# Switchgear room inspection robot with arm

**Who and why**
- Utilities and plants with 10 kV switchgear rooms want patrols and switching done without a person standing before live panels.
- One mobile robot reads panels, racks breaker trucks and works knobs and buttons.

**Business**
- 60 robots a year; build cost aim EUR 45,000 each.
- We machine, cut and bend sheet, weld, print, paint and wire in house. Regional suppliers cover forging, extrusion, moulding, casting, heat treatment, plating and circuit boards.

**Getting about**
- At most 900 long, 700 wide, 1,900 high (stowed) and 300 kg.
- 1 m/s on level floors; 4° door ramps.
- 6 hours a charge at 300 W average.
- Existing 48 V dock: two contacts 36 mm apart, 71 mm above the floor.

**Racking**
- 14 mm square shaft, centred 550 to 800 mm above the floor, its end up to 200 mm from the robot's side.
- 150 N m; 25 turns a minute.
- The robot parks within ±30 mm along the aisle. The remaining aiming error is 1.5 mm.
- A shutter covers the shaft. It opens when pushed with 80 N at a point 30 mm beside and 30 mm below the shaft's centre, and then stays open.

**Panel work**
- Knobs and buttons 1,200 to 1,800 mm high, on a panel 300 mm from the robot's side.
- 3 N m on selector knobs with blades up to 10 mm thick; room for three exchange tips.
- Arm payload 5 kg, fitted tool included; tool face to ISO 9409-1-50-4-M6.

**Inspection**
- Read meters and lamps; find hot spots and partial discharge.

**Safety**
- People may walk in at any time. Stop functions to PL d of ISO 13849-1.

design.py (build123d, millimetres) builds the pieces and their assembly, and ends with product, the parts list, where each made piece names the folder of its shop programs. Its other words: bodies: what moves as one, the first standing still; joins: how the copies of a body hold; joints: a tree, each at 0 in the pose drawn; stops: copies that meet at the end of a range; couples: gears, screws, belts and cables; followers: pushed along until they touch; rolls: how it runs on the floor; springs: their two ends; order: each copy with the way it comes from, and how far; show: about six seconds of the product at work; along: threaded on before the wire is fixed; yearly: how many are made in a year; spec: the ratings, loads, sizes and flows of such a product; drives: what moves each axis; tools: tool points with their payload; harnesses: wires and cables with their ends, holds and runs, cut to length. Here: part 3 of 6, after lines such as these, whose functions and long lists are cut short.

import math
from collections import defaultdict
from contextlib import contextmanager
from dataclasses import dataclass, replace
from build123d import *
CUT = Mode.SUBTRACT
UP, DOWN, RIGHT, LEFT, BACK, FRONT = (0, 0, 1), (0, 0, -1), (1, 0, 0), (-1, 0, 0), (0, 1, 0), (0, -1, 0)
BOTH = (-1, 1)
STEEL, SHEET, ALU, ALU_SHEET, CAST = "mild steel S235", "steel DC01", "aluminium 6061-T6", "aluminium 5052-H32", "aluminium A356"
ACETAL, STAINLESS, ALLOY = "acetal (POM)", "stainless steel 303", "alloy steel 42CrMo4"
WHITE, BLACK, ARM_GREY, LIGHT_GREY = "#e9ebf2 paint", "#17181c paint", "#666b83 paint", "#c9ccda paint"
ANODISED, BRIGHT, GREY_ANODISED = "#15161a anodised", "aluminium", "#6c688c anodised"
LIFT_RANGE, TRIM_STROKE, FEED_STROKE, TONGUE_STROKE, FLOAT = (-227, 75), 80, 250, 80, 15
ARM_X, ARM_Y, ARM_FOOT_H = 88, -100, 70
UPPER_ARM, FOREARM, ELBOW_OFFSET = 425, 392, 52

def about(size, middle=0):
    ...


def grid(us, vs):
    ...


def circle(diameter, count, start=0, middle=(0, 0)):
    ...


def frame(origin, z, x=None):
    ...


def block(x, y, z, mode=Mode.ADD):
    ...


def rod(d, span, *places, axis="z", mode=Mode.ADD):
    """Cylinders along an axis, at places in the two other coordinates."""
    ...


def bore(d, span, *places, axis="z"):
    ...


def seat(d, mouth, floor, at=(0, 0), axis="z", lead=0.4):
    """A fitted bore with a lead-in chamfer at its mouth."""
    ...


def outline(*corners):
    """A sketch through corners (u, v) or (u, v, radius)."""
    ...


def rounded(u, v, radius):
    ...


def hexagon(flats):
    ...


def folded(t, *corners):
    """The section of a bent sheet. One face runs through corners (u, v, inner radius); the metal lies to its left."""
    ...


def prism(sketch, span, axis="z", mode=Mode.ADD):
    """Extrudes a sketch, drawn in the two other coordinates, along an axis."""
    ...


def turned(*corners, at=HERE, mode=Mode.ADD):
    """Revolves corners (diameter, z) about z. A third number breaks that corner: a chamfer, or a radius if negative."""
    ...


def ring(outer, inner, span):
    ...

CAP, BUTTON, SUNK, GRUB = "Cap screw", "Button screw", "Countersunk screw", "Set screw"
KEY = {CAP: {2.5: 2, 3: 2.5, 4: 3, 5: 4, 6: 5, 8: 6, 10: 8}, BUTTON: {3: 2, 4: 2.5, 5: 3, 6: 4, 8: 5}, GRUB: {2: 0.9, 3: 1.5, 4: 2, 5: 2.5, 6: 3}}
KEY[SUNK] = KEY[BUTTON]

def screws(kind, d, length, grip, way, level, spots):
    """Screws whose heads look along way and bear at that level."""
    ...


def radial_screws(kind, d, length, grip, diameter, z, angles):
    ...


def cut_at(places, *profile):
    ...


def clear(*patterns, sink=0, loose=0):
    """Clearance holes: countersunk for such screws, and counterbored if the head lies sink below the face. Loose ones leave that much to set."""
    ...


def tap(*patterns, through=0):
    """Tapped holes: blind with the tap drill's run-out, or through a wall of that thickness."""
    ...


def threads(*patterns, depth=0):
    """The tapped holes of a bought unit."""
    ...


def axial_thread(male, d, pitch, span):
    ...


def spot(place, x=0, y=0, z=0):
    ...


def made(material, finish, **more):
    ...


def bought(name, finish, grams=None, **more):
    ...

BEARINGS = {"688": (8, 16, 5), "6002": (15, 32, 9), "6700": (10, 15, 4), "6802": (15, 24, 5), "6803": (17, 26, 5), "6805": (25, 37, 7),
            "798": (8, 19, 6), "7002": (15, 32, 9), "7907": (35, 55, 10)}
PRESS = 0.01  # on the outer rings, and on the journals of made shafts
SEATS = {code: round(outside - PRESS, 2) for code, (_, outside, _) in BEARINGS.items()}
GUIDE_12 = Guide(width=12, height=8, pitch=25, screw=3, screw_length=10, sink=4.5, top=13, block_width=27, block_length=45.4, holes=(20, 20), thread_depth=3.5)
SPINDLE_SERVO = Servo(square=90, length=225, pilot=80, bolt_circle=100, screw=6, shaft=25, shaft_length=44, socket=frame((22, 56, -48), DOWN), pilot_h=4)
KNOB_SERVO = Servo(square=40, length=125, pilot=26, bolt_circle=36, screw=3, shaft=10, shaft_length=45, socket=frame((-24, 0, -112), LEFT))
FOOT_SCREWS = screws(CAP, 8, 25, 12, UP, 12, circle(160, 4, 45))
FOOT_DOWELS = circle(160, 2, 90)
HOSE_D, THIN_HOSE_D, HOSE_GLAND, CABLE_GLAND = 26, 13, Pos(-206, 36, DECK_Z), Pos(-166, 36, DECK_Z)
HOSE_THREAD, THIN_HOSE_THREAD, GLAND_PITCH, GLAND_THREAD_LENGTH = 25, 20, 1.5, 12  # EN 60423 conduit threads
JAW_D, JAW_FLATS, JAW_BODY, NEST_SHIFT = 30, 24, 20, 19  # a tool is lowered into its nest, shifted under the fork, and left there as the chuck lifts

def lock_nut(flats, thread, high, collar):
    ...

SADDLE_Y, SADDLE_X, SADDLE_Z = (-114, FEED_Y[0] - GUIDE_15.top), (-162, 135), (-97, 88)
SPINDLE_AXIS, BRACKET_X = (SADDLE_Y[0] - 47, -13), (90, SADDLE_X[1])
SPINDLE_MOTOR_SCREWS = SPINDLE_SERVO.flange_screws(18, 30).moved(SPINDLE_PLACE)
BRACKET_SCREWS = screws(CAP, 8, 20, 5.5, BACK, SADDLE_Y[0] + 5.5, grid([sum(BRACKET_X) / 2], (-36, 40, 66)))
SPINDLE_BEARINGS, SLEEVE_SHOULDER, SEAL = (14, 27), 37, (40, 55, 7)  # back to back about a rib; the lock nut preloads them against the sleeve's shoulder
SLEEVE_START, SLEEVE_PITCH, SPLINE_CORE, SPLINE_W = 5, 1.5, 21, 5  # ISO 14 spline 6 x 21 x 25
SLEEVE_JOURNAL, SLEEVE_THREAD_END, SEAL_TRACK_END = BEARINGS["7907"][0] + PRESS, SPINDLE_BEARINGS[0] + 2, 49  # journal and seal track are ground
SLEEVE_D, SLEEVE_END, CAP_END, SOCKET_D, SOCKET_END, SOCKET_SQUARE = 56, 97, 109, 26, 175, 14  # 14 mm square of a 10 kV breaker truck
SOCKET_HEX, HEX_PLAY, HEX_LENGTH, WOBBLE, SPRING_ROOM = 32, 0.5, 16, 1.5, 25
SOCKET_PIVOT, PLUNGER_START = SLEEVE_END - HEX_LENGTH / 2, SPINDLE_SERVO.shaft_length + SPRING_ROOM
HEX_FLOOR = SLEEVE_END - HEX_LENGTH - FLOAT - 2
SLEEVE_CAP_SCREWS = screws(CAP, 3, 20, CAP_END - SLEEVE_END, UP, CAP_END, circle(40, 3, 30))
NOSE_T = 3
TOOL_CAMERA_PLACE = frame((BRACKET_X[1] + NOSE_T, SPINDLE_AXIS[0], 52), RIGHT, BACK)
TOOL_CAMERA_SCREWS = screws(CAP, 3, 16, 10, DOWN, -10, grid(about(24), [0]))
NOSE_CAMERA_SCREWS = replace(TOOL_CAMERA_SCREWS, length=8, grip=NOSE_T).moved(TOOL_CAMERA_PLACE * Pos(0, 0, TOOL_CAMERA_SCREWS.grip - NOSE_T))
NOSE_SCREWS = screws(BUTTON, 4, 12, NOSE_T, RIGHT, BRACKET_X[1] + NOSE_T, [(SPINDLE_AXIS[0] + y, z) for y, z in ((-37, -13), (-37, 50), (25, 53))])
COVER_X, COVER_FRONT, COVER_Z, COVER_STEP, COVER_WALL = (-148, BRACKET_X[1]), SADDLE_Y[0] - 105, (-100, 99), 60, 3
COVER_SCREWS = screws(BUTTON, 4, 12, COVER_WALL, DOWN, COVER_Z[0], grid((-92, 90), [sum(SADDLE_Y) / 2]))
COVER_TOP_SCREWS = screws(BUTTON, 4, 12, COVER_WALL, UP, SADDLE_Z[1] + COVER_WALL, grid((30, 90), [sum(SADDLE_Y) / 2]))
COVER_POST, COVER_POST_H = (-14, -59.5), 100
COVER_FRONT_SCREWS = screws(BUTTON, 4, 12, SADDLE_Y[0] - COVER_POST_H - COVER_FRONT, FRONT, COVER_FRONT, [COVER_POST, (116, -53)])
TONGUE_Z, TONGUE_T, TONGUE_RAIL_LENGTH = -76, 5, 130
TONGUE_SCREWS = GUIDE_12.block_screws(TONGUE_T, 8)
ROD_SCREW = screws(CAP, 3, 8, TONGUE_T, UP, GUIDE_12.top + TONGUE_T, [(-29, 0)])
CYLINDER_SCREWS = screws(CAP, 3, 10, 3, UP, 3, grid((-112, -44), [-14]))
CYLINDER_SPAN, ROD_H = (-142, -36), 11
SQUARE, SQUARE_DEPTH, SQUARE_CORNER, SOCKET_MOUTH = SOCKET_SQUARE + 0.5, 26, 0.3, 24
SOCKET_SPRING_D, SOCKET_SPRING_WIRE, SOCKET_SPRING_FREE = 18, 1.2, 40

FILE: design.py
@made(ALU, ANODISED)
def make_spindle_bracket():
    (near, far), front = BRACKET_X, SADDLE_Y[0] - COVER_POST_H
    outside, width = SEATS["7907"], BEARINGS["7907"][2]
    inner, outer = (near + z for z in SPINDLE_BEARINGS)
    with BuildPart() as bracket:
        prism(outline((SADDLE_Y[0], -60), (SADDLE_Y[0], 76), (front, 76, 14), (front, -60, 2)), BRACKET_X, "x")
        prism(rounded(about(36, SPINDLE_AXIS[0]), (35, 100), 9), BRACKET_X, "x", CUT)  # fingers reach the camera's plug and screws
        bore(50, BRACKET_X, SPINDLE_AXIS, axis="x")
        seat(SPINDLE_SERVO.pilot, near, near + SPINDLE_SERVO.pilot_h + 0.5, SPINDLE_AXIS, "x")
        bore(72, (near, inner), SPINDLE_AXIS, axis="x")  # room for the lock nut's socket
        seat(outside, inner, inner + width, SPINDLE_AXIS, "x")
        seat(outside, far, outer, SPINDLE_AXIS, "x")
        clear(SPINDLE_MOTOR_SCREWS, sink=far - near)
        tap(BRACKET_SCREWS, NOSE_SCREWS, COVER_FRONT_SCREWS)
    return bracket.part


SPINDLE_MOTOR = "planetary gear servo motor 48 V 750 W, 100 to 1, 200 N m, splined shaft, with absolute encoder and torque sensor"


@bought(SPINDLE_MOTOR, "black paint", 5700, threads=SPINDLE_SERVO.threads)
def make_spindle_motor():
    x, y, z = spot(SPINDLE_SERVO.socket)
    with BuildPart() as case:
        add(SPINDLE_SERVO.case(gear_length=94, motor_square=80))
        block(about(26, x), (20, y + 13), (z + 5, z + 27))  # terminal box
    return case.part


def spline_corners(outside, width):
    """Six straight teeth, whose roots end inside the core."""
    tooth = [(0.45 * SPLINE_CORE, -width / 2), (outside / 2, -width / 2), (outside / 2, width / 2), (0.45 * SPLINE_CORE, width / 2)]
    return [tuple(spot(Rot(0, 0, angle), *corner)[:2]) for angle in range(0, 360, 60) for corner in tooth]


@bought(SPINDLE_MOTOR, "bright steel", 220)
def make_spindle_motor_shaft():
    span = (SPINDLE_SERVO.pilot_h, SPINDLE_SERVO.shaft_length)
    with BuildPart() as shaft:
        rod(SPINDLE_SERVO.shaft, (-20, span[0]))
        rod(SPLINE_CORE - 0.04, span)
        prism(outline(*spline_corners(SPINDLE_SERVO.shaft + 1, SPLINE_W - 0.15)), span)
        add(SPINDLE_SERVO.output(), mode=Mode.INTERSECT)
    return shaft.part


@bought("shaft seal {} x {} x {}, NBR".format(*SEAL), "black rubber", 14, material="rubber NBR")
def make_spindle_seal():
    return ring(SEAL[1] + 0.2, SEAL[0], (0, SEAL[2]))


@bought("bearing lock nut M35 x 1.5", "blackened steel", 55, material="steel", threads=[axial_thread(False, 35, SLEEVE_PITCH, (0, -8))])
def make_spindle_lock_nut():
    return lock_nut(46, 35, 8, collar=41)


@made(ALLOY, "bright steel", threads=[axial_thread(True, 35, SLEEVE_PITCH, (SLEEVE_START, SLEEVE_THREAD_END))])
def make_spindle_sleeve():
    room, floor = SOCKET_HEX + 0.3, PLUNGER_START - FLOAT
    with BuildPart() as sleeve:
        turned((SPLINE_CORE, SLEEVE_START, 0.5), (SLEEVE_JOURNAL, SLEEVE_START, 1), (SLEEVE_JOURNAL, SLEEVE_SHOULDER), (SEAL[0], SLEEVE_SHOULDER, 0.5), (SEAL[0], SEAL_TRACK_END),
               (44, SEAL_TRACK_END), (44, 59), (SLEEVE_D, 67), (SLEEVE_D, SLEEVE_END, 1), (room, SLEEVE_END, 0.5), (room, floor), (SPLINE_CORE, floor))
        prism(outline(*spline_corners(SPINDLE_SERVO.shaft + 0.2, SPLINE_W)), (SLEEVE_START, floor), mode=CUT)
        prism(hexagon(SOCKET_HEX), (HEX_FLOOR, SLEEVE_END), mode=CUT)
        tap(SLEEVE_CAP_SCREWS)
    return sleeve.part


@made(STAINLESS, "stainless steel")
def make_sleeve_cap():
    with BuildPart() as cap:
        turned((SOCKET_D + 2, SLEEVE_END, 0.5), (48, SLEEVE_END), (48, CAP_END, 1), (SOCKET_D + 2, CAP_END))
        clear(SLEEVE_CAP_SCREWS)
    return cap.part


@made("brass C360", "brass")
def make_socket_plunger():  # it guides the spring, and the socket rocks on its nose
    with BuildPart() as plunger:
        turned((0, PLUNGER_START - 8), (14, PLUNGER_START - 8, 1), (14, PLUNGER_START), (SOCKET_HEX + 0.2, PLUNGER_START, 0.5), (SOCKET_HEX + 0.2, PLUNGER_START + 10, 0.5),
               (11.7, PLUNGER_START + 10), (11.7, SOCKET_PIVOT + 1), (3.5, SOCKET_PIVOT + 2), (0, SOCKET_PIVOT + 2))
    return plunger.part


@made("spring steel", "bright steel")
def make_socket_spring():
    return ring(SOCKET_SPRING_D, SOCKET_SPRING_D - 2 * SOCKET_SPRING_WIRE, (0, SPRING_ROOM))


@made(ALLOY, "bright steel")
def make_racking_socket():
    head = (SLEEVE_END - HEX_LENGTH, SLEEVE_END)
    with BuildPart() as socket:
        turned((0, head[0]), (35.5, head[0], 0.5), (35.5, head[1], 0.5), (0, head[1]))
        prism(hexagon(SOCKET_HEX - HEX_PLAY), head, mode=Mode.INTERSECT)
        turned((0, head[1]), (SOCKET_D, head[1]), (SOCKET_D, SOCKET_END, 0.3), (SOCKET_MOUTH, SOCKET_END), (SQUARE + 0.3, SOCKET_END - 8),
               (SQUARE + 0.3, SOCKET_END - SQUARE_DEPTH - 6), (0, SOCKET_END - SQUARE_DEPTH - 6))
        prism(rounded(about(SQUARE), about(SQUARE), SQUARE_CORNER), (SOCKET_END - SQUARE_DEPTH, SOCKET_END), mode=CUT)
        turned((0, head[0]), (13, head[0]), (11.85, SOCKET_PIVOT - 1), (11.85, SOCKET_PIVOT + 2), (0, SOCKET_PIVOT + 2), mode=CUT)
    return socket.part


def cover_section(inset=0, top=COVER_Z[1]):
    front, low, high = COVER_FRONT + inset, COVER_Z[0] + inset, top - inset
    return outline((SADDLE_Y[0], low), (SADDLE_Y[0], high), (front, high, 26 - inset), (front, low, 26 - inset))


def cover_body(inset=0):
    """The cover's skin, or with inset its room: a tall head, and a lower tail behind a slanted step."""
    tail, low, high, step = COVER_X[0] + inset, COVER_Z[0] + inset, COVER_Z[1] - inset, COVER_STEP - inset
    with BuildPart() as body:
        prism(outline((tail, -62 + 0.4 * inset, 30 - inset), (-108 + 0.4 * inset, low, 30 - inset), (COVER_X[1], low), (COVER_X[1], high),
                      (8 + 0.5 * inset, high, 30 - inset), (-26 + 0.5 * inset, step, 12 + inset), (tail, step, 30 - inset)), (COVER_FRONT + inset, SADDLE_Y[0]), "y")
        front = body.faces().sort_by(Axis.Y)[0]
        fillet(front.edges().filter_by(lambda e: e.center().X < COVER_X[1] - 1), 26 - inset)
    return body.part


def inlay_field(grow=0):
    return outline((-160, 28 + grow), (68 + grow, 28 + grow, 2), (46 + grow, -24 - grow, 6), (-42 + grow, -24 - grow, 8), (-70 + grow, -110), (-160, -110))


@made("PA12", WHITE)
def make_racking_cover():
    with BuildPart() as cover:
        add(cover_body())
        add(cover_body(COVER_WALL), mode=CUT)
        block((-104, 102), (SADDLE_Y[0], SADDLE_Y[1] - 1), (COVER_Z[0], SADDLE_Z[0]))
        block((18, 102), (SADDLE_Y[0] - COVER_WALL, SADDLE_Y[1] - 1), (SADDLE_Z[1], SADDLE_Z[1] + COVER_WALL))
        block((18, COVER_X[1]), (SADDLE_Y[0] - COVER_WALL, SADDLE_Y[0]), (SADDLE_Z[1], COVER_Z[1] - 1))
        prism(rounded((-102, -26), (SADDLE_Y[0] - 38, SADDLE_Y[1]), 6), (COVER_STEP - 5, COVER_STEP + 10), mode=CUT)  # cable way
        rod(11, (COVER_FRONT + 1, SADDLE_Y[0] - COVER_POST_H), *[spot(p)[::2] for p in COVER_FRONT_SCREWS.places], axis="y")
        clear(COVER_SCREWS, COVER_TOP_SCREWS, COVER_FRONT_SCREWS)
    return cover.part


@made("PA12", "#3b3f4d paint")
def make_cover_guard():
    with BuildPart() as guard:
        add(cover_body(-2))
        prism(inlay_field(), (COVER_FRONT - 2, COVER_FRONT + 22), "y", Mode.INTERSECT)
        add(cover_body(-0.1), mode=CUT)
        for k in range(7):
            block((-170, 80), (COVER_FRONT - 2, COVER_FRONT - 1.2), about(3, 18 - 12 * k), CUT)
    return guard.part


@made(ALU_SHEET, ANODISED)
def make_nose_plate():
    span = (BRACKET_X[1], BRACKET_X[1] + NOSE_T)
    with BuildPart() as plate:
        prism(cover_section(), span, "x")
        bore(SLEEVE_D + 2, span, SPINDLE_AXIS, axis="x")
        bore(14, span, spot(TOOL_CAMERA_PLACE)[1:], axis="x")
        prism(rounded(about(8, SADDLE_Y[0] - GUIDE_12.top - TONGUE_T / 2), (COVER_Z[0] - 5, TONGUE_Z + 16), 2), span, "x", CUT)
        clear(NOSE_SCREWS, NOSE_CAMERA_SCREWS)
    return plate.part


@bought("alignment camera with ring light 24 V 4 W", "#15161a anodised", 85, threads=threads(TOOL_CAMERA_SCREWS))
def make_tool_camera():
    with BuildPart() as camera:
        turned((0, -4), (9, -4), (9, 0), (32, 0), (32, 26), (42, 26), (42, 34, 1), (22, 34), (18, 30), (0, 30))
        tap(TOOL_CAMERA_SCREWS)
    return camera.part


TONGUE_GUIDE = "profile rail and carriage miniature 12, long, 130 long, 3.72 kN"


@bought(TONGUE_GUIDE, "ground steel", 85, material="bearing steel")
def make_tongue_rail():
    return GUIDE_12.rail(TONGUE_RAIL_LENGTH)


@bought(TONGUE_GUIDE, "ground steel", 54, material="bearing steel", threads=GUIDE_12.threads)
def make_tongue_block():
    return GUIDE_12.carriage()


@made(ALLOY, "blackened steel")
def make_shutter_tongue():
    with BuildPart() as tongue:
        prism(outline((-35, -14, 2), (113, -14, 10), (150, 28, 6), (178, 32, 1), (178, 37, 1), (138, 42, 10), (104, 6, 8), (40, 6, 10), (24, 14, 10), (-35, 14, 2)),
              (GUIDE_12.top, GUIDE_12.top + TONGUE_T))
        clear(TONGUE_SCREWS, ROD_SCREW)
    return tongue.part


TONGUE_CYLINDER = "linear servo actuator 48 V, 100 N, 80 mm stroke, with encoder"


@bought(TONGUE_CYLINDER, "#15161a anodised", 110)
def make_tongue_actuator():
    with BuildPart() as case:
        block(CYLINDER_SPAN, about(20), (0, 22))
        block((-118, CYLINDER_SPAN[1]), (-18, 0), (0, 3))
        bore(4.1, (CYLINDER_SPAN[0] + 6, CYLINDER_SPAN[1]), (0, ROD_H), axis="x")
        clear(CYLINDER_SCREWS)
    return case.part


@bought(TONGUE_CYLINDER, "bright steel", 14, threads=threads(ROD_SCREW, depth=4.5))
def make_tongue_actuator_rod():
    with BuildPart() as ram:
        rod(4, (CYLINDER_SPAN[0] + 7, -33), (0, ROD_H), axis="x")
        block((-34, -24), about(10), (GUIDE_12.top - 4.5, GUIDE_12.top))
        tap(ROD_SCREW, through=4.5)
    return ram.part


# ---------------------------------------------------------------- arm joints: z runs from the output's seat to the cap, x to the side port

SLANT, CAP_WALL, DRIVE_T, GLUE_PLAY = 20, 2.5, 1.6, 0.1

@dataclass
class JointSize:
    name: str
    # housing and cap
    barrel: float
    length: float
    wall: float
    rim: float
    start: float
    cut: float
    band: float
    side: float
    port: float
    spigot: float
    socket: float
    port_screw: tuple
    port_angles: tuple
    # neck for a link's tube
    neck: float
    neck_length: float
    tube: float
    tube_depth: float
    # strain wave unit
    face: float
    seat: float
    flange: float
    flange_t: float
    web_t: float
    flange_screw: int
    bolt_circle: float
    count: int
    screw: int
    body: float
    body_end: float
    input_end: float
    output: float
    output_circle: float
    output_count: int
    output_screw: int
    output_grip: float
    input: float
    input_circle: float
    hollow: float
    # motor, its can and shaft, brake and drive
    stator: float
    stack: tuple
    overhang: float
    air_gap: float
    rotor_bore: float
    can: float
    can_flange: float
    can_end: float
    rotor_screw: tuple
    bearing: str
    flats: float
    brake: float
    brake_length: float
    brake_circle: float
    encoder: float
    encoder_t: float
    encoder_screw: tuple
    wire_tube: tuple
    steady: str
    steady_z: float
    board: float
    post_circle: float
    posts: tuple

    @property
    def port_place(self):
        return frame((self.port, 0, self.side), RIGHT, UP)

    @property
    def mouth(self):
        """The bore for a link's tube, whose ends are turned to suit."""
        return self.tube - 1

    @property
    def neck_place(self):
        return frame((0, 0, self.side), RIGHT, UP)

    @property
    def web(self):
        return self.seat + self.can_flange, self.seat + self.can_flange + self.web_t

    @property
    def shoulder(self):
        return self.stack[1] + 3.5

    @property
    def bearing_z(self):
        return self.can_end - BEARINGS[self.bearing][2]

    @property
    def encoder_length(self):
        return self.encoder_t + 1.5 * self.encoder_screw[0]

    @property
    def encoder_z(self):
        first = self.can_end + self.brake_length + 1
        return first, first + self.encoder_length + 0.5

    def hub_screw(self, motor):
        """In an encoder ring's hub. The motor's bears on a flat of its shaft."""
        (d, length), shaft = self.encoder_screw, BEARINGS[self.bearing if motor else self.steady][0]
        tip = self.flats if motor else shaft - 0.02
        return radial_screws(GRUB, d, length, (tip - shaft) / 2, tip + 2 * length, (self.encoder_t + self.encoder_length) / 2, [180 if motor else 215])

    @property
    def drive_z(self):
        return self.can_end + self.posts[0]

    @property
    def post_spots(self):
        return circle(self.post_circle, 3, 60)

    @property
    def lead_spot(self):
        return circle(self.stator - 8, 1, 120)[0]

    @property
    def tie_spot(self):
        return circle(self.post_circle + 9, 1, 305)[0]

    @property
    def brake_spot(self):
        return circle(self.brake - 3, 1, 325)[0]

    @property
    def port_screws(self):
        angles = [*self.port_angles, *[-a for a in self.port_angles]]
        return radial_screws(SUNK, *self.port_screw, (self.barrel - 4 - self.spigot) / 2 - 0.2, self.barrel - 4.4, -self.socket / 2, angles)

    @property
    def tube_screws(self):
        return radial_screws(SUNK, self.port_screw[0], 2 * self.wall, (self.neck - self.mouth) / 2 - 0.2, self.neck - 0.4, self.neck_length - 11, range(30, 360, 60))

    @property
    def flange_screws(self):
        return screws(CAP, self.screw, self.flange_screw, self.flange_t + self.can_flange, DOWN, self.seat - self.flange_t, circle(self.bolt_circle, self.count, 180 / self.count))

    @property
    def output_screws(self):
        return screws(CAP, self.screw, self.output_screw, self.output_grip, DOWN, self.face - self.output_grip, circle(self.output_circle, self.output_count))

    @property
    def rotor_screws(self):
        return screws(CAP, *self.rotor_screw, self.shoulder - self.input_end, UP, self.shoulder, circle(self.input_circle, 4, 45))

    @property
    def brake_screws(self):
        return screws(CAP, 3, int(self.brake_length + 3), self.brake_length, UP, self.can_end + self.brake_length, circle(self.brake_circle, 2, 30))

    @property
    def cap_screws(self):
        return screws(CAP, 3, 8, 3, UP, self.drive_z + DRIVE_T + self.posts[1] + 3, self.post_spots)


LARGE = JointSize(name="Large", barrel=136, length=178, wall=5, rim=4, start=9, cut=130, band=13, side=80, port=75, spigot=118, socket=14,
                  port_screw=(4, 16), port_angles=(36, 72, 108, 144), neck=110, neck_length=105, tube=100, tube_depth=25,
                  face=8, seat=29, flange=115, flange_t=9, web_t=12, flange_screw=20, bolt_circle=102, count=12, screw=4, body=90, body_end=56.5, input_end=62.5,
                  output=76, output_circle=57, output_count=12, output_screw=16, output_grip=8, input=42, input_circle=35.5, hollow=29,
                  stator=85, stack=(67, 80), overhang=5.5, air_gap=63, rotor_bore=51, can=95, can_flange=4, can_end=100, rotor_screw=(3, 25), bearing="6805", flats=23,
                  brake=70, brake_length=17, brake_circle=60, encoder=41, encoder_t=3, encoder_screw=(3, 4), wire_tube=(20, 14), steady="6803", steady_z=76,
                  board=94, post_circle=82, posts=(30, 30))
SMALL = JointSize(name="Small", barrel=84, length=108, wall=4, rim=2, start=5, cut=76, band=8, side=46, port=47, spigot=70, socket=8,
                  port_screw=(3, 10), port_angles=(45, 90, 135), neck=80, neck_length=75, tube=72, tube_depth=22,
                  face=0, seat=19, flange=74, flange_t=7, web_t=8, flange_screw=16, bolt_circle=64, count=8, screw=3, body=54, body_end=38, input_end=44.5,
                  output=45, output_circle=34, output_count=8, output_screw=10, output_grip=4, input=27, input_circle=20.5, hollow=14,
                  stator=50, stack=(49, 57), overhang=4, air_gap=35, rotor_bore=26, can=58, can_flange=3, can_end=70, rotor_screw=(2.5, 20), bearing="6802", flats=13.5,
                  brake=40, brake_length=9, brake_circle=34, encoder=26, encoder_t=2, encoder_screw=(2, 3), wire_tube=(12, 8), steady="6700", steady_z=54,
                  board=57, post_circle=49, posts=(18, 12))
# The shoulder carries 130 N m at full reach. Its size 32 gear fits the same barrel as a component set, with a separate output bearing
HEAVY = replace(LARGE, name="Heavy", face=6, seat=56, flange=124, flange_t=20, flange_screw=40, bolt_circle=100, count=16, screw=5, body=110, body_end=59, input_end=62,
                output=78, output_circle=65, output_count=8, output_screw=20, stack=(66.5, 89.5), can=90, can_flange=8, can_end=105, rotor_screw=(3, 35),
                steady_z=81, posts=(30, 25))
ROLLER_BORE, ROLLER_PITCH, ROLLER_D, ROLLER_SPAN = 55, 85, 120, (HEAVY.face, HEAVY.face + 15)
CUP_D, CUP_BOSS, CUP_BORE, CUP_SPAN, TEETH_SPAN, CLAMP_END, NOSE_BEARING = 81, 52, 26, (22, 29), (46, HEAVY.body_end + 1), 38, 47
ROLLER_SCREWS = screws(CAP, 5, 20, 9.6, DOWN, ROLLER_SPAN[1] - 9.6, circle(105, 8))
CUP_SCREWS = screws(CAP, 5, 40, CUP_SPAN[1] + 2, DOWN, HEAVY.face - HEAVY.output_grip, circle(40, 8))


def slant_place(size, lift=0):
    return Pos(0, 0, size.cut + lift) * Rot(0, -SLANT, 0)


def slant_cut(size, lift, keep):
    """Cuts the piece along the cap's slanted seam, and keeps what lies above (1) or below (-1)."""
    with Locations(slant_place(size, lift) * Pos(0, 0, -keep * size.length)):
        Box(4 * size.length, 4 * size.length, 2 * size.length, mode=CUT)


def housing_skin(size, necked, stock=0):
    """The outside of a housing: a barrel with a side port, or a neck that flows out of it. Stock is what the casting has on its cut faces."""
    root, end = size.barrel - 4, (size.neck_length if necked else size.port) + stock
    with BuildPart() as skin:
        rod(size.barrel, (size.start - stock, size.length))
        slant_cut(size, stock, -1)
        if necked and size.neck < root:
            turned((0, 0), (root, 0), (root, 0.5 * size.neck_length, -50), (size.neck, 0.8 * size.neck_length, -30), (size.neck, end), (0, end), at=size.neck_place)
        else:
            turned((0, 0), (root, 0), (root, end), (0, end), at=size.neck_place)
        fillet(skin.edges().filter_by(GeomType.BSPLINE), 3)
    return skin.part


def housing_room(size, necked, stock=0, beyond=0):
    """The cored room with its bores; beyond is how far the core's prints stand out."""
    inside, start, web = size.barrel - 2 * size.wall - stock / 10, size.start - beyond, size.web
    mouth, end, depth = (size.mouth, size.neck_length, size.tube_depth) if necked else (size.spigot, size.port, size.socket)
    front, throat, passage = size.flange + 1 - 2 * stock, size.can - 2 * stock, mouth - 8
    with BuildPart() as room:
        rod(passage, (0, end), (0, size.side), axis="x")
        bore(size.barrel - size.wall, (0, web[1]))
        rod(mouth - 2 * stock, (end - depth + stock, end + beyond), (0, size.side), axis="x")
        turned((0, start), (front, start), (front, web[0] - stock, *[-2] * bool(stock)), (throat, web[0] - stock), (throat, web[1]), (inside, web[1], -2),
               (inside, size.length + beyond), (0, size.length + beyond))
    return room.part


def housing(size, necked):
    with BuildPart() as casting:
        add(housing_skin(size, necked))
        add(housing_room(size, necked), mode=CUT)
        if necked:
            seat(size.mouth, size.neck_length, size.neck_length - size.tube_depth, (0, size.side), "x", 0.8)
        tap(size.flange_screws, through=size.web[1] - size.web[0])
        clear(size.tube_screws.moved(size.neck_place) if necked else size.port_screws.moved(size.port_place))
    return casting.part


@made(CAST, ARM_GREY)
def make_shoulder_housing():
    return housing(LARGE, necked=False)


@made(CAST, ARM_GREY)
def make_upper_arm_root():
    return housing(HEAVY, necked=True)


@made(CAST, ARM_GREY)
def make_upper_arm_housing():
    return housing(LARGE, necked=True)


@made(CAST, ARM_GREY)
def make_forearm_housing():
    return housing(SMALL, necked=True)


@made(CAST, ARM_GREY)
def make_wrist_housing():
    return housing(SMALL, necked=False)


ELBOW_H, ELBOW_NECK = 94, 92
ELBOW_TUBE_SCREWS = SMALL.tube_screws.moved(frame((ELBOW_NECK - SMALL.neck_length, 0, ELBOW_OFFSET), RIGHT, UP))
TURNED_OVER = Rot(180, 0, 0)


def elbow_skin(stock=0):
    root = LARGE.barrel - 4
    with BuildPart() as skin:
        turned((0, -stock), (root, -stock), (root, 20, -14), (92, 52, -40), (86, ELBOW_H, -36), (0, ELBOW_H + 2))
        rod(SMALL.neck, (0, ELBOW_NECK + stock), (0, ELBOW_OFFSET), axis="x")
        fillet(skin.edges().filter_by(GeomType.BSPLINE), 6)
    return skin.part


def elbow_room(stock=0, beyond=0):
    mouth, floor, inside = LARGE.spigot - 2 * stock, LARGE.socket - stock, LARGE.spigot - 8
    with BuildPart() as room:
        turned((0, -beyond), (mouth, -beyond), (mouth, floor), (inside, floor), (inside, 28, -10), (82, 50, -45), (76, ELBOW_H - LARGE.wall, -31), (0, ELBOW_H + 2 - LARGE.wall))
        rod(SMALL.mouth - 8, (0, ELBOW_NECK), (0, ELBOW_OFFSET), axis="x")
        rod(SMALL.mouth - 2 * stock, (ELBOW_NECK - SMALL.tube_depth + stock, ELBOW_NECK + beyond), (0, ELBOW_OFFSET), axis="x")
    return room.part


@made(CAST, LIGHT_GREY)
def make_elbow():
    with BuildPart() as casting:
        add(elbow_skin())
        add(elbow_room(), mode=CUT)
        seat(SMALL.mouth, ELBOW_NECK, ELBOW_NECK - SMALL.tube_depth, (0, ELBOW_OFFSET), "x", 0.8)
        clear(LARGE.port_screws.moved(TURNED_OVER), ELBOW_TUBE_SCREWS)
    return casting.part


def link_tube(size, length):
    end = size.tube_screws.moved(Pos(0, 0, size.tube_depth - size.neck_length))
    inside, spigot, step = size.tube - 2 * size.wall, size.mouth - GLUE_PLAY, size.tube_depth + 0.5
    with BuildPart() as link:
        turned((inside, 0), (spigot, 0, 1), (spigot, step), (size.tube, step), (size.tube, length - step), (spigot, length - step), (spigot, length, 1), (inside, length))
        tap(end, end.moved(Pos(0, 0, length) * TURNED_OVER), through=size.wall)
    return link.part


@made(ALU, "#858aa0 paint")
def make_upper_arm_tube():
    return link_tube(LARGE, UPPER_ARM - 2 * (LARGE.neck_length - LARGE.tube_depth))


@made(ALU, LIGHT_GREY)
def make_forearm_tube():
    return link_tube(SMALL, FOREARM - ELBOW_NECK - SMALL.neck_length + 2 * SMALL.tube_depth)


FOOT_D, FOOT_CABLE_Z = 184, 42


@made(ALU, LIGHT_GREY)
def make_arm_foot():
    top, root, floor = ARM_FOOT_H, LARGE.barrel - 4, ARM_FOOT_H - LARGE.socket
    with BuildPart() as foot:
        turned((132, 0), (FOOT_D, 0, 1), (FOOT_D, 12), (160, 20), (root, 54), (root, top), (LARGE.spigot, top, 0.4), (LARGE.spigot, floor), (112, floor), (112, 50), (132, 24))
        bore(THIN_HOSE_D, (40, FOOT_D), (0, FOOT_CABLE_Z), axis="x")
        bore(6, (0, 30), *FOOT_DOWELS)
        clear(FOOT_SCREWS, sink=30)
        clear(LARGE.port_screws.moved(Pos(0, 0, top)))
    return foot.part


def output_flange(size):
    low, plate, collar = 0.5 - size.socket, size.face - size.output_grip, size.face + 2
    spigot, hollow, rim, liner = size.spigot - 0.08, size.spigot - 4 * size.port_screw[0], size.barrel - 2, size.wire_tube[0] - 2
    if size is HEAVY:  # a boss passes through the bearing to the gear's cup
        shoulder = LARGE.face + size.steady_z - LARGE.steady_z
        back = [(rim, size.rim), (size.output, size.rim), (size.output, size.face), (ROLLER_BORE - 0.02, size.face), (ROLLER_BORE - 0.02, CUP_SPAN[0], 1),
                (CUP_BORE, CUP_SPAN[0], 0.4), (CUP_BORE, shoulder), (liner, shoulder, 0.3)]
    else:
        step = [(rim, size.rim), (size.output + 10, size.rim), (size.output + 10, collar)] if collar > size.rim else [(rim, collar)]
        back = [*step, (size.output, collar, 0.4), (size.output, size.face), (liner, size.face, 0.3)]
    with BuildPart() as flange:
        turned((liner, plate, 0.5), (hollow, plate), (hollow, low), (spigot, low, 0.5), (spigot, 0), (rim, 0), *back)
        clear(size.output_screws, *[CUP_SCREWS] * (size is HEAVY))
        tap(size.port_screws, through=2 * size.port_screw[0])
    return flange.part


def wire_tube(size):
    """It is glued against its shoulder in the output flange, and runs in a bearing in the rotor shaft inside the motor. Its mouths are flared for the wires."""
    (outside, inside), (journal, _, width) = size.wire_tube, BEARINGS[size.steady]
    start, end, foot, neck, tail = size.face - size.output_grip + 0.5, size.encoder_z[1] + size.encoder_length, outside - 2.03, size.steady_z - 1, size.steady_z + width
    with BuildPart() as tube:
        turned((inside, start, 0.5), (foot, start, 0.3), (foot, size.face), (outside, size.face), (outside, neck), (journal + PRESS, neck), (journal + PRESS, tail),
               (journal - 0.02, tail + 1), (journal - 0.02, end, 0.3), (inside, end, 0.5))
    return tube.part


def reducer_housing(size):
    with BuildPart() as case:
        rod(size.body - 0.04, (size.face + 3, size.body_end))
        rod(size.flange, (size.seat - size.flange_t, size.seat))
        bore(size.output + 0.06, (size.face, size.seat - 2))  # the output turns in here, on its crossed rollers
        bore(size.hollow + 4.1, (size.face, size.body_end))
        clear(size.flange_screws)
    return case.part


def reducer_output(size):
    with BuildPart() as disc:
        turned((size.hollow + 4.9, size.face), (size.output - 0.04, size.face, 0.5), (size.output - 0.04, size.seat - 2.1), (size.hollow + 4.9, size.seat - 2.1))
        tap(size.output_screws)
    return disc.part


def wave_generator(size):
    front, neck = size.face + 1, size.body_end + 0.4
    with BuildPart() as shaft:
        turned((size.hollow, front), (size.hollow + 4, front), (size.hollow + 4, neck), (size.input - 0.04, neck), (size.input - 0.04, size.input_end, 0.3), (size.hollow, size.input_end))
        bore(size.rotor_screw[0], (size.input_end - 5, size.input_end), *circle(size.input_circle, 4, 45))
    return shaft.part


def motor_can(size):
    race = SEATS[size.bearing]
    outside, bonded, coils, roof = size.can - 0.04, size.stator + 0.05, size.stator - 2.5, size.stack[1] + size.overhang + 1
    heads, lip = size.input_circle + 7.5, size.bearing_z - 1
    with BuildPart() as can:
        turned((size.body, size.seat, 0.4), (size.flange, size.seat), (size.flange, size.web[0]), (outside, size.web[0]), (outside, size.can_end, 0.8),
               (race, size.can_end, 0.3), (race, size.bearing_z), (race - 3, size.bearing_z), (race - 3, lip), (heads, lip), (heads, roof), (coils, roof),
               (coils, size.stack[1]), (bonded, size.stack[1]), (bonded, size.body_end + 1, 0.5), (size.body, size.body_end + 1))
        bore(5.2 if size is HEAVY else 4.5, (roof, size.can_end), size.lead_spot)
        clear(size.flange_screws)
        tap(size.brake_screws, screws(CAP, 3, 4, 0, UP, size.can_end, size.post_spots))
    return can.part


def rotor_shaft(size):
    journal, (tube, _, width), race, seat_d = BEARINGS[size.bearing][0], BEARINGS[size.steady], SEATS[size.steady], size.rotor_bore - 0.04
    skirt, collar, end = size.input_end - 2, size.rotor_bore + 5, size.encoder_z[0] + size.encoder_length
    root = [(journal + 3, size.shoulder), (journal + 3, size.bearing_z), (journal + PRESS, size.bearing_z)] if size is HEAVY else [(journal + PRESS, size.shoulder)]
    with BuildPart() as shaft:
        turned((race, size.input_end, 0.3), (size.input, size.input_end), (size.input, skirt, 0.3), (collar, skirt), (collar, size.stack[0] - 2), (seat_d, size.stack[0] - 2),
               (seat_d, size.shoulder, 0.3), *root, (journal + PRESS, size.can_end), (journal - 0.02, size.can_end + 1), (journal - 0.02, end, 0.3),
               (tube + 1, end), (tube + 1, size.steady_z + width), (race, size.steady_z + width))
        for side in BOTH:
            block((side * size.flats / 2, side * journal), about(journal), (size.can_end + 1, end), CUT)  # two flats drive the brake's disc
        clear(size.rotor_screws)
    return shaft.part


def stator(size):
    low, high = size.stack
    coil_in, coil_out = size.air_gap + 2.6, size.stator - 4
    with BuildPart() as wound:
        turned((size.air_gap, low), (coil_in, low), (coil_in, low - size.overhang, 1), (coil_out, low - size.overhang, 1), (coil_out, low), (size.stator, low),
               (size.stator, high), (coil_out, high), (coil_out, high + size.overhang, 1), (coil_in, high + size.overhang, 1), (coil_in, high), (size.air_gap, high))
        with Locations((0, 0, (low + high) / 2)):
            with PolarLocations(size.air_gap / 2, 18):
                Box(2.4, 1.2, high - low, mode=CUT)  # slot mouths
    return wound.part


def magnet_ring(size):
    return ring(size.air_gap - 1.2, size.rotor_bore, (size.stack[0] - 2, size.stack[1] + 2))


def brake_coil(size):
    low, high, journal = size.can_end, size.can_end + size.brake_length, BEARINGS[size.bearing][0]
    with BuildPart() as coil:
        rod(size.brake, (low, high))
        bore(journal + 5, (low, high))
        bore(size.brake_circle - 5, (low + 1.9, low + 4.1))  # the disc runs between pressure plate and armature
        bore(7, (low, high), size.lead_spot)
        clear(size.brake_screws)
    return coil.part


def brake_disc(size):
    low, journal = size.can_end, BEARINGS[size.bearing][0]
    hub = (low + 1, size.encoder_z[0])
    with BuildSketch() as hole:
        Circle(journal / 2 + 0.01)
        Rectangle(size.flats + 0.2, 2 * journal, mode=Mode.INTERSECT)
    with BuildPart() as disc:
        rod(journal + 3, hub)
        rod(size.brake_circle - 6, (low + 2, low + 4))
        prism(hole.sketch, hub, mode=CUT)
    return disc.part


def encoder_ring(size, motor):
    shaft, wall = BEARINGS[size.bearing if motor else size.steady][0], size.encoder_screw[1]
    with BuildPart() as disc:
        rod(size.encoder, (0, size.encoder_t))
        rod(shaft + 2 * wall, (0, size.encoder_length))
        bore(shaft, (0, size.encoder_length))
        tap(size.hub_screw(motor), through=wall)
    return disc.part


def encoder(size, motor, grams):
    shaft, kind = (BEARINGS[size.bearing][0], "incremental") if motor else (BEARINGS[size.steady][0], "absolute 18 bit")
    return bought(f"magnetic encoder ring {size.encoder} with hub, bore {shaft}, {kind}", "grey steel", grams, material="steel",
                  threads=threads(size.hub_screw(motor), depth=size.encoder_screw[1]))


def joint_drive(size):
    top = size.drive_z + DRIVE_T
    with BuildPart() as drive:
        rod(size.board, (size.drive_z, top))
        bore(BEARINGS[size.steady][0] + 2 * size.encoder_screw[1] + 2, (size.drive_z, top))
        bore(3.2, (size.drive_z, top), *size.post_spots)
        bore(6, (size.drive_z, top), size.lead_spot, size.brake_spot)
        bore(4, (size.drive_z, top), size.tie_spot)
        block(about(8), (-size.encoder / 2 - 5, -size.encoder / 2 - 0.5), (size.encoder_z[0], size.drive_z))  # readers of both encoders
        with Locations((0, 0, top)):
            with PolarLocations(0.42 * size.board, 6, 200, 85):
                Box(0.09 * size.board, 0.06 * size.board, 2)  # the bridge's transistors
    return drive.part


def cap_skin(size, inset):
    across, top = size.barrel - 2 * inset, size.length - inset
    return (0, size.side), (across, size.side), (across, size.cut + size.band), (across - 0.03 * size.barrel, top, inset - 0.09 * size.barrel), (0, top)


def joint_cap(size):
    with BuildPart() as cap:
        turned(*cap_skin(size, 0))
        turned(*cap_skin(size, CAP_WALL), mode=CUT)
        slant_cut(size, size.band, 1)
        rod(9.5, (size.drive_z + DRIVE_T + size.posts[1], size.length - 1), *size.post_spots)
        clear(size.cap_screws, sink=20)
    return cap.part


def cap_ring(size):
    lip = size.barrel - 2.4 * size.wall
    with BuildPart() as band:
        rod(size.barrel, (0, size.length))
        slant_cut(size, 0, 1)
        rod(lip, (0, size.length))
        slant_cut(size, -3, 1)
        slant_cut(size, size.band, -1)
        bore(lip - 3, (0, size.length))
    return band.part


def wiper_ring(size):
    """A dust seal, as cut: the output flange squeezes it by 1."""
    return ring(size.barrel, size.flange + 2, (size.rim - 1, size.start))


LARGE_REDUCER = "hollow-shaft strain wave reducer with crossed roller output, size 25, 100 to 1, 67 N m"
SMALL_REDUCER = "hollow-shaft strain wave reducer with crossed roller output, size 14, 100 to 1, 7.8 N m"
LARGE_MOTOR = "joint motor kit 48 V, frameless, 85 x 13, 1.4 N m"
SMALL_MOTOR = "joint motor kit 48 V, frameless, 50 x 8, 0.25 N m"
LARGE_BRAKE = "hollow spring-applied brake 2 N m, 24 V, bore 25"
SMALL_BRAKE = "hollow spring-applied brake 0.3 N m, 24 V, bore 15"


@made(ALU, BRIGHT)
def make_large_output_flange():
    return output_flange(LARGE)


@made("felt", "black felt")
def make_large_wiper_ring():
    return wiper_ring(LARGE)


@made("PA12", ARM_GREY)
def make_large_cap():
    return joint_cap(LARGE)


@made("PA12", "#dfe1ec paint")
def make_large_cap_ring():
    return cap_ring(LARGE)


@made(ALU, BRIGHT)
def make_large_motor_can():
    return motor_can(LARGE)


@made(STAINLESS, "stainless steel")
def make_large_rotor_shaft():
    return rotor_shaft(LARGE)


@made(ALU, BRIGHT)
def make_large_wire_tube():
    return wire_tube(LARGE)


@bought(LARGE_REDUCER, "grey steel", 1428, material="alloy steel")
def make_large_reducer_housing():
    return reducer_housing(LARGE)


@bought(LARGE_REDUCER, "bright steel", 420, material="bearing steel", threads=threads(LARGE.output_screws))
def make_large_reducer_output():
    return reducer_output(LARGE)


@bought(LARGE_REDUCER, "bright steel", 105, material="alloy steel", threads=threads(LARGE.rotor_screws, depth=5))
def make_large_wave_generator():
    return wave_generator(LARGE)


@bought(LARGE_MOTOR, "copper", 332, material="laminated silicon steel")
def make_large_stator():
    return stator(LARGE)


@bought(LARGE_MOTOR, "nickel", 120, material="steel ring with neodymium magnets")
def make_large_rotor():
    return magnet_ring(LARGE)


@bought(LARGE_BRAKE, "blackened steel", 300, material="steel")
def make_large_brake():
    return brake_coil(LARGE)


@bought(LARGE_BRAKE, "grey steel", 35, material="steel")
def make_large_brake_disc():
    return brake_disc(LARGE)


@encoder(LARGE, motor=True, grams=32)
def make_large_motor_encoder():
    return encoder_ring(LARGE, motor=True)


@encoder(LARGE, motor=False, grams=35)
def make_large_output_encoder():
    return encoder_ring(LARGE, motor=False)


@bought("round servo driver board 48 V 20 A, CAN, with brake output and two encoder readers", "green", 70)
def make_large_joint_drive():
    return joint_drive(LARGE)


HEAVY_REDUCER = "strain wave reducer, hollow cup component set, size 32, 100 to 1, 137 N m"
HEAVY_BEARING = "sealed cross roller slewing ring RU85, 55 x 120 x 15, with mounting holes, 29.5 kN"
HEAVY_MOTOR = "joint motor kit 48 V, frameless, 85 x 23, 2.4 N m"


@made(ALU, BRIGHT)
def make_heavy_output_flange():
    return output_flange(HEAVY)


@made("felt", "black felt")
def make_heavy_wiper_ring():
    return wiper_ring(HEAVY)


@made(ALU, BRIGHT)
def make_heavy_motor_can():
    return motor_can(HEAVY)


@made(STAINLESS, "stainless steel")
def make_heavy_rotor_shaft():
    return rotor_shaft(HEAVY)


@made(ALU, BRIGHT)
def make_bearing_carrier():  # it centres the output bearing on the gear's toothed ring
    front, back, room = ROLLER_SPAN[1], TEETH_SPAN[0], CUP_D + 5
    with BuildPart() as carrier:
        turned((ROLLER_D, front - 5, 0.4), (HEAVY.flange, front - 5), (HEAVY.flange, back + 4), (HEAVY.body, back + 4, 0.4), (HEAVY.body, back), (room, back),
               (room, front, 1.5), (ROLLER_D, front))
        clear(HEAVY.flange_screws, sink=HEAVY.seat - HEAVY.flange_t - front)
        tap(ROLLER_SCREWS)
    return carrier.part


@made(STAINLESS, "stainless steel")
def make_cup_clamp():  # its nose carries the rotor's front bearing
    (low, high), (journal, _, width), inside = CUP_SPAN, BEARINGS[HEAVY.bearing], HEAVY.wire_tube[0] + 1
    with BuildPart() as clamp:
        turned((inside, low - 4), (CUP_BORE - 0.02, low - 4, 0.5), (CUP_BORE - 0.02, low), (CUP_BORE + 2 * PRESS, low + 1), (CUP_BORE + 2 * PRESS, high),
               (CUP_BOSS - 1, high, 0.5), (CUP_BOSS - 1, CLAMP_END), (journal + 3, CLAMP_END), (journal + 3, NOSE_BEARING), (journal + PRESS, NOSE_BEARING),
               (journal + PRESS, NOSE_BEARING + width, 0.5), (inside, NOSE_BEARING + width))
        tap(CUP_SCREWS, through=CLAMP_END - high)
    return clamp.part


@bought(HEAVY_BEARING, "bright steel", 631, material="bearing steel")
def make_roller_outer_ring():
    with BuildPart() as race:
        add(ring(ROLLER_D - 0.02, ROLLER_PITCH + 0.05, ROLLER_SPAN))
        clear(ROLLER_SCREWS, sink=6)
    return race.part


@bought(HEAVY_BEARING, "bright steel", 369, material="bearing steel", threads=threads(HEAVY.output_screws, depth=15))
def make_roller_inner_ring():
    with BuildPart() as race:
        add(ring(ROLLER_PITCH - 0.05, ROLLER_BORE, ROLLER_SPAN))
        tap(HEAVY.output_screws, through=15)
    return race.part


@bought(HEAVY_REDUCER, "grey steel", 445, material="alloy steel")
def make_circular_spline():
    with BuildPart() as spline:
        add(ring(HEAVY.body - 0.02, CUP_D + 0.4, TEETH_SPAN))
        clear(HEAVY.flange_screws)
    return spline.part


@bought(HEAVY_REDUCER, "bright steel", 178, material="alloy steel")
def make_flexspline():
    low, high = CUP_SPAN
    with BuildPart() as cup:
        turned((CUP_BORE, low), (CUP_BOSS, low), (CUP_BOSS, high - 1), (CUP_D, high - 1), (CUP_D, HEAVY.body_end), (CUP_D - 2, HEAVY.body_end), (CUP_D - 2, high), (CUP_BORE, high))
        clear(CUP_SCREWS)
    return cup.part


@bought(HEAVY_REDUCER, "bright steel", 267, material="alloy steel", threads=threads(HEAVY.rotor_screws, depth=5))
def make_heavy_wave_generator():
    floor, race = NOSE_BEARING + BEARINGS[HEAVY.bearing][2], SEATS[HEAVY.bearing]
    with BuildPart() as plug:
        turned((race, NOSE_BEARING, 0.3), (CUP_D - 2.2, NOSE_BEARING), (CUP_D - 2.2, HEAVY.body_end), (HEAVY.input - 0.04, HEAVY.body_end), (HEAVY.input - 0.04, HEAVY.input_end, 0.3),
               (HEAVY.hollow, HEAVY.input_end), (HEAVY.hollow, floor + 1), (race - 3, floor + 1), (race - 3, floor), (race, floor))
        bore(HEAVY.rotor_screw[0], (HEAVY.input_end - 5, HEAVY.input_end), *circle(HEAVY.input_circle, 4, 45))
    return plug.part


@bought(HEAVY_MOTOR, "copper", 461, material="laminated silicon steel")
def make_heavy_stator():
    return stator(HEAVY)


@bought(HEAVY_MOTOR, "nickel", 191, material="steel ring with neodymium magnets")
def make_heavy_rotor():
    return magnet_ring(HEAVY)


@made(ALU, BRIGHT)
def make_small_output_flange():
    return output_flange(SMALL)


@made("felt", "black felt")
def make_small_wiper_ring():
    return wiper_ring(SMALL)


@made("PA12", ARM_GREY)
def make_small_cap():
    return joint_cap(SMALL)


@made("PA12", "#dfe1ec paint")
def make_small_cap_ring():
    return cap_ring(SMALL)


@made(ALU, BRIGHT)
def make_small_motor_can():
    return motor_can(SMALL)


@made(STAINLESS, "stainless steel")
def make_small_rotor_shaft():
    return rotor_shaft(SMALL)


@made(ALU, BRIGHT)
def make_small_wire_tube():
    return wire_tube(SMALL)


@bought(SMALL_REDUCER, "grey steel", 400, material="alloy steel")
def make_small_reducer_housing():
    return reducer_housing(SMALL)


@bought(SMALL_REDUCER, "bright steel", 130, material="bearing steel", threads=threads(SMALL.output_screws))
def make_small_reducer_output():
    return reducer_output(SMALL)


@bought(SMALL_REDUCER, "bright steel", 55, material="alloy steel", threads=threads(SMALL.rotor_screws, depth=5))
def make_small_wave_generator():
    return wave_generator(SMALL)


@bought(SMALL_MOTOR, "copper", 75, material="laminated silicon steel")
def make_small_stator():
    return stator(SMALL)


@bought(SMALL_MOTOR, "nickel", 28, material="steel ring with neodymium magnets")
def make_small_rotor():
    return magnet_ring(SMALL)


@bought(SMALL_BRAKE, "blackened steel", 60, material="steel")
def make_small_brake():
    return brake_coil(SMALL)


@bought(SMALL_BRAKE, "grey steel", 9, material="steel")
def make_small_brake_disc():
    return brake_disc(SMALL)


@encoder(SMALL, motor=True, grams=10)
def make_small_motor_encoder():
    return encoder_ring(SMALL, motor=True)


@encoder(SMALL, motor=False, grams=10)
def make_small_output_encoder():
    return encoder_ring(SMALL, motor=False)


@bought("round servo driver board 48 V 5 A, CAN, with brake output and two encoder readers", "green", 26)
def make_small_joint_drive():
    return joint_drive(SMALL)


# ---------------------------------------------------------------- wrist tool: y out of the flange, x along the knob tool

FLANGE_FACE, FLANGE_PILOT, FLANGE_CIRCLE = -18, 31.5, 50  # ISO 9409-1-50-4-M6
ON_FLANGE = frame((0, 0, FLANGE_FACE), LEFT, BACK)
FLANGE_SCREWS = screws(CAP, 6, 12, 3.5, BACK, 3.5, circle(FLANGE_CIRCLE, 4, 45))
TOOL_CLOCK = -90  # the tool is clocked so that its hose is slack in the middle of the last axis
FLANGE_PIN = Rot(0, TOOL_CLOCK, 0) * frame((0, -6, FLANGE_CIRCLE / 2), BACK, RIGHT)
WRIST_PLATE_T, LUG_X = 10, (34, 44)
KNOB_PLACE = frame((LUG_X[0], 31, 52), RIGHT, UP)
KNOB_MOTOR_SCREWS = KNOB_SERVO.flange_screws(14, 20)
ROD_SPAN, CHANGER_SPAN, JAW_END, STEM_D, STEM_LENGTH = (26, 70), (70, 126), 166, 12, 18
KNOB_SET_SCREWS = [radial_screws(GRUB, 5, 8, shaft / 2 + 8 - outside / 2, shaft + 16, z, [0, -90])
                   for shaft, outside, z in ((KNOB_SERVO.shaft, 26, 37), (STEM_D - 0.04, 40, CHANGER_SPAN[0] + 10))]
DRIVE_SQUARE, DETENT_HOLE, BALL_D, BALL_STROKE, BALL_PRESSED = 12.7, 2.5, 3.5, 1, 0.3  # ISO 1174 square drive 12.5 with a ball detent
DETENT = radial_screws(GRUB, 6, 15, 1.5, 43, CHANGER_SPAN[1] - 8, [0])
DETENT_PLACE = DETENT.places[0] * Pos(0, 0, -DETENT.length) * TURNED_OVER
WRIST_CAMERA_PLACE = frame((LUG_X[1], 33, 2), RIGHT, UP)
PROBE_D, PROBE_LENGTH, PROBE_SPLAY = 10, 150, 30  # splayed so that either tool, square to a panel, keeps the other 25 off it
PROBE_BEND, PROBE_TAB, PROBE_Z, PROBE_BRACKET_T = (LUG_X[1] + 3, 76), 22, 22, 3
PROBE_PLACE = Pos(*PROBE_BEND, PROBE_Z) * Rot(0, 0, PROBE_SPLAY) * frame((0, PROBE_TAB - 8, 0), RIGHT, UP)
PROBE_SCREW = screws(CAP, 4, 16, PROBE_BRACKET_T, DOWN, -PROBE_BRACKET_T, [(0, 0)])
PROBE_BRACKET_SCREWS = screws(CAP, 4, 12, PROBE_BRACKET_T, RIGHT, PROBE_BEND[0], grid([62], about(14, PROBE_Z)))
WRIST_TOP, GLAND_PLATE_T = 76, 3
GLAND_TAB, TAB_FALL, TAB_LENGTH = Pos(-22, 78, WRIST_TOP) * Rot(0, 0, 15), 35, 48
WRIST_GLAND = GLAND_TAB * Rot(-TAB_FALL, 0, 0) * Pos(0, TAB_LENGTH - 22, GLAND_PLATE_T)
GLAND_PLATE_SCREWS = screws(BUTTON, 4, 12, GLAND_PLATE_T, UP, WRIST_TOP + GLAND_PLATE_T, [(-20, 5), (20, 5), (39, 60)])


@made(ALU, BRIGHT)
def make_tool_flange():
    floor = -SMALL.socket
    with BuildPart() as flange:
        turned((0, floor), (0, FLANGE_FACE + 6), (FLANGE_PILOT, FLANGE_FACE + 6), (FLANGE_PILOT, FLANGE_FACE, 0.4), (63, FLANGE_FACE, 0.5), (63, floor - 4),
               (SMALL.barrel - 4, floor - 4, 1), (SMALL.barrel - 4, 0), (SMALL.spigot, 0, 0.4), (SMALL.spigot, floor))
        bore(6, (FLANGE_FACE, floor), spot(ON_FLANGE * FLANGE_PIN)[:2])
        clear(SMALL.port_screws)
        tap(FLANGE_SCREWS.moved(ON_FLANGE), through=floor - FLANGE_FACE)
    return flange.part


@bought("ISO2338 6x12", "bright steel")
def make_dowel_pin():
    with BuildPart() as pin:
        turned((0, 0), (6, 0, 0.5), (6, 12, 0.5), (0, 12))
    return pin.part


@bought("diamond locating pin 6 x 12, shank e7 for retaining compound", "bright steel", 2, material="hardened steel")
def make_diamond_pin():  # it only clocks what a round pin or a pilot centres
    with BuildPart() as pin:
        rod(5.97, (0, 6))
        prism(outline((-4, 0), (0, -2.4), (4, 0), (0, 2.4)), (6, 12))
        add(make_dowel_pin(), mode=Mode.INTERSECT)
    return pin.part


@made(ALU, ANODISED)
def make_wrist_bracket():
    with BuildPart() as bracket:
        prism(outline((-36, -34, 20), (LUG_X[1], -34), (LUG_X[1], WRIST_TOP), (-36, WRIST_TOP, 6)), (0, WRIST_PLATE_T), "y")
        block(LUG_X, (0, 70), (-34, WRIST_TOP))
        rod(FLANGE_PILOT - 0.04, (-3, 0), axis="y")
        bore(6, (0, WRIST_PLATE_T), spot(FLANGE_PIN)[::2], axis="y")
        bore(KNOB_SERVO.pilot, LUG_X, spot(KNOB_PLACE)[1:], axis="x")
        bore(13, LUG_X, spot(WRIST_CAMERA_PLACE)[1:], axis="x")
        clear(FLANGE_SCREWS, sink=7)
        clear(KNOB_MOTOR_SCREWS.moved(KNOB_PLACE), TOOL_CAMERA_SCREWS.moved(WRIST_CAMERA_PLACE))
        tap(GLAND_PLATE_SCREWS)
        tap(PROBE_BRACKET_SCREWS, through=LUG_X[1] - LUG_X[0])
    return bracket.part


@made(ALU_SHEET, ANODISED)
def make_gland_plate():
    with BuildPart() as plate:
        prism(outline((-36, 0, 4), (LUG_X[1], 0, 4), (LUG_X[1], 70, 4), (0, 70), (-36, 50, 4)), (WRIST_TOP, WRIST_TOP + GLAND_PLATE_T))
        extrude(GLAND_TAB * Plane.YZ.location * folded(GLAND_PLATE_T, (-30, 0), (0, 0, 4), *circle(2 * TAB_LENGTH, 1, -TAB_FALL)), 21, both=True)
        cut_at([WRIST_GLAND], (HOSE_THREAD + 0.3, 0), (HOSE_THREAD + 0.3, -GLAND_PLATE_T))
        clear(GLAND_PLATE_SCREWS)
    return plate.part


KNOB_MOTOR = "planetary gear servo motor 48 V 50 W, 36 to 1, 4 N m, with absolute encoder"


@bought(KNOB_MOTOR, "black paint", 560, threads=KNOB_SERVO.threads)
def make_knob_motor():
    return KNOB_SERVO.case()


@bought(KNOB_MOTOR, "bright steel", 40)
def make_knob_motor_shaft():
    return KNOB_SERVO.output()


@made(ALU, BRIGHT)
def make_knob_collar():
    with BuildPart() as collar:
        turned((12, 10), (46, 10), (46, 14, 0.5), (28, 14), (28, 24, 1), (12, 24))
        clear(KNOB_MOTOR_SCREWS)
    return collar.part


@made(ALU, ANODISED)
def make_knob_rod():
    start, end = ROD_SPAN
    with BuildPart() as shaft:
        turned((0, start), (26, start, 1), (26, end), (STEM_D - 0.04, end), (STEM_D - 0.04, end + STEM_LENGTH, 0.5), (0, end + STEM_LENGTH))
        seat(KNOB_SERVO.shaft, start, KNOB_SERVO.shaft_length + 2)
        tap(KNOB_SET_SCREWS[0], through=9)
    return shaft.part


@bought("quick-change chuck 40 x 56, bore 12, square socket 12.5, with torque limiter", "aluminium", 170, material="aluminium",
        threads=threads(KNOB_SET_SCREWS[1], depth=14) + threads(DETENT, depth=13.5))
def make_tool_changer():
    start, end = CHANGER_SPAN
    with BuildPart() as chuck:
        turned((STEM_D, start), (40, start, 2), (40, start + 26), (38, start + 27), (40, start + 28), (40, end, 2), (20, end), (STEM_D, end - 4))
        block(about(DRIVE_SQUARE + 0.05), about(DRIVE_SQUARE + 0.05), (end - STEM_LENGTH - 1, end), CUT)
        tap(KNOB_SET_SCREWS[1], DETENT, through=15)
    return chuck.part


BALL_PLUNGER = "ball plunger M6 x 15, socket, steel, 7 to 14 N"


@bought(BALL_PLUNGER, "blackened steel", 2.5, material="steel", threads=[axial_thread(True, DETENT.d, 1, (0, -DETENT.length))])
def make_detent_body():
    with BuildPart() as body:
        turned((0, -DETENT.length), (DETENT.d, -DETENT.length, 0.5), (DETENT.d, 0, 0.5), (3.35, 0), (3.35, -0.2), (BALL_D + 0.1, -0.2), (BALL_D + 0.1, -9), (0, -9))
        prism(hexagon(KEY[GRUB][DETENT.d]), (-DETENT.length, 2.4 - DETENT.length), mode=CUT)
    return body.part


@bought(BALL_PLUNGER, "bright steel", 0.2, material="bearing steel")
def make_detent_ball():
    with BuildPart() as ball:
        with Locations((0, 0, BALL_STROKE - BALL_PRESSED - BALL_D / 2)):
            Sphere(BALL_D / 2)
    return ball.part


def jaw_blank():
    start = CHANGER_SPAN[1]
    tip = start - STEM_LENGTH
    with BuildPart() as blank:
        turned((0, tip), (9, tip), (16.5, tip + 6.5), (16.5, start), (JAW_D, start), (JAW_D, JAW_END, 3), (0, JAW_END))
    return blank.part


@made(ALU, ANODISED)
def make_knob_jaw():
    start = CHANGER_SPAN[1]
    with BuildPart() as jaw:
        add(jaw_blank())
        with Locations((0, 0, start - STEM_LENGTH / 2)):
            with PolarLocations((DRIVE_SQUARE - 0.05 + JAW_D) / 2, 4):
                Box(JAW_D, JAW_D, STEM_LENGTH, mode=CUT)
        for side in BOTH:
            block(about(JAW_D), (side * JAW_FLATS / 2, side * JAW_D), (start, JAW_END - JAW_BODY), CUT)  # for the rack's fork
        bore(DETENT_HOLE, about(JAW_D), spot(DETENT_PLACE)[1:], axis="x")
        block(about(40), about(12), (JAW_END - 16, JAW_END), CUT)  # takes the blade of a selector knob
    return jaw.part


@made(ALU_SHEET, ANODISED)
def make_probe_bracket():
    with BuildPart() as bracket:
        prism(folded(PROBE_BRACKET_T, (PROBE_BEND[0], 55), (*PROBE_BEND, 4), *circle(2 * PROBE_TAB, 1, 90 + PROBE_SPLAY, PROBE_BEND)), about(26, PROBE_Z))
        clear(PROBE_BRACKET_SCREWS, PROBE_SCREW.moved(PROBE_PLACE))
    return bracket.part


@made(ACETAL, "grey plastic")
def make_button_probe():
    with BuildPart() as probe:
        rod(PROBE_D, (0, PROBE_LENGTH))
        tap(PROBE_SCREW)
    return probe.part


# ---------------------------------------------------------------- what holds the hoses and looms

CLAMP_W, CLAMP_WALL, CLAMP_NECK, CLAMP_SCREW_OUT, NUT_POCKET, EYE_OUT, WRIST_SKEW = 14, 6, 20, 10.5, 2.5, 30, -40


def clamp_eye(size, skew=0):
    return Pos(size.tube / 2 + EYE_OUT, 0) * Rot(skew, 0, 0)


def clamp_screw(size):
    return screws(CAP, 4, 25, CLAMP_NECK, BACK, CLAMP_NECK / 2, [(size.tube / 2 + CLAMP_SCREW_OUT, 0)])


def clamp_nut_place(size):
    return frame((size.tube / 2 + CLAMP_SCREW_OUT, NUT_POCKET - CLAMP_NECK / 2, 0), FRONT, UP)


def hose_clamp(size, skew=0):
    """A collar for a link's tube, with an eye for the hose. One screw across the slit draws both shut."""
    eye = size.tube / 2 + EYE_OUT
    with BuildPart() as clamp:
        rod(size.tube + 2 * CLAMP_WALL, about(CLAMP_W))
        block((0, eye - 8), about(CLAMP_NECK), about(CLAMP_W))
        with Locations(clamp_eye(size, skew)):
            Cylinder(HOSE_D / 2 + 4, CLAMP_W)
            Cylinder(HOSE_D / 2, 2 * HOSE_D, mode=CUT)
        seat(size.tube, *about(CLAMP_W), lead=0.8)
        block((0, eye + HOSE_D), about(3), about(CLAMP_W), CUT)
        clear(clamp_screw(size))
        extrude(clamp_nut_place(size) * hexagon(7.3), 10, mode=CUT)
    return clamp.part


@made("PA12", "black plastic")
def make_upper_arm_clamp():
    return hose_clamp(LARGE)


@made("PA12", "black plastic")
def make_elbow_clamp():
    return hose_clamp(SMALL)


@made("PA12", "black plastic")
def make_wrist_clamp():
    return hose_clamp(SMALL, WRIST_SKEW)
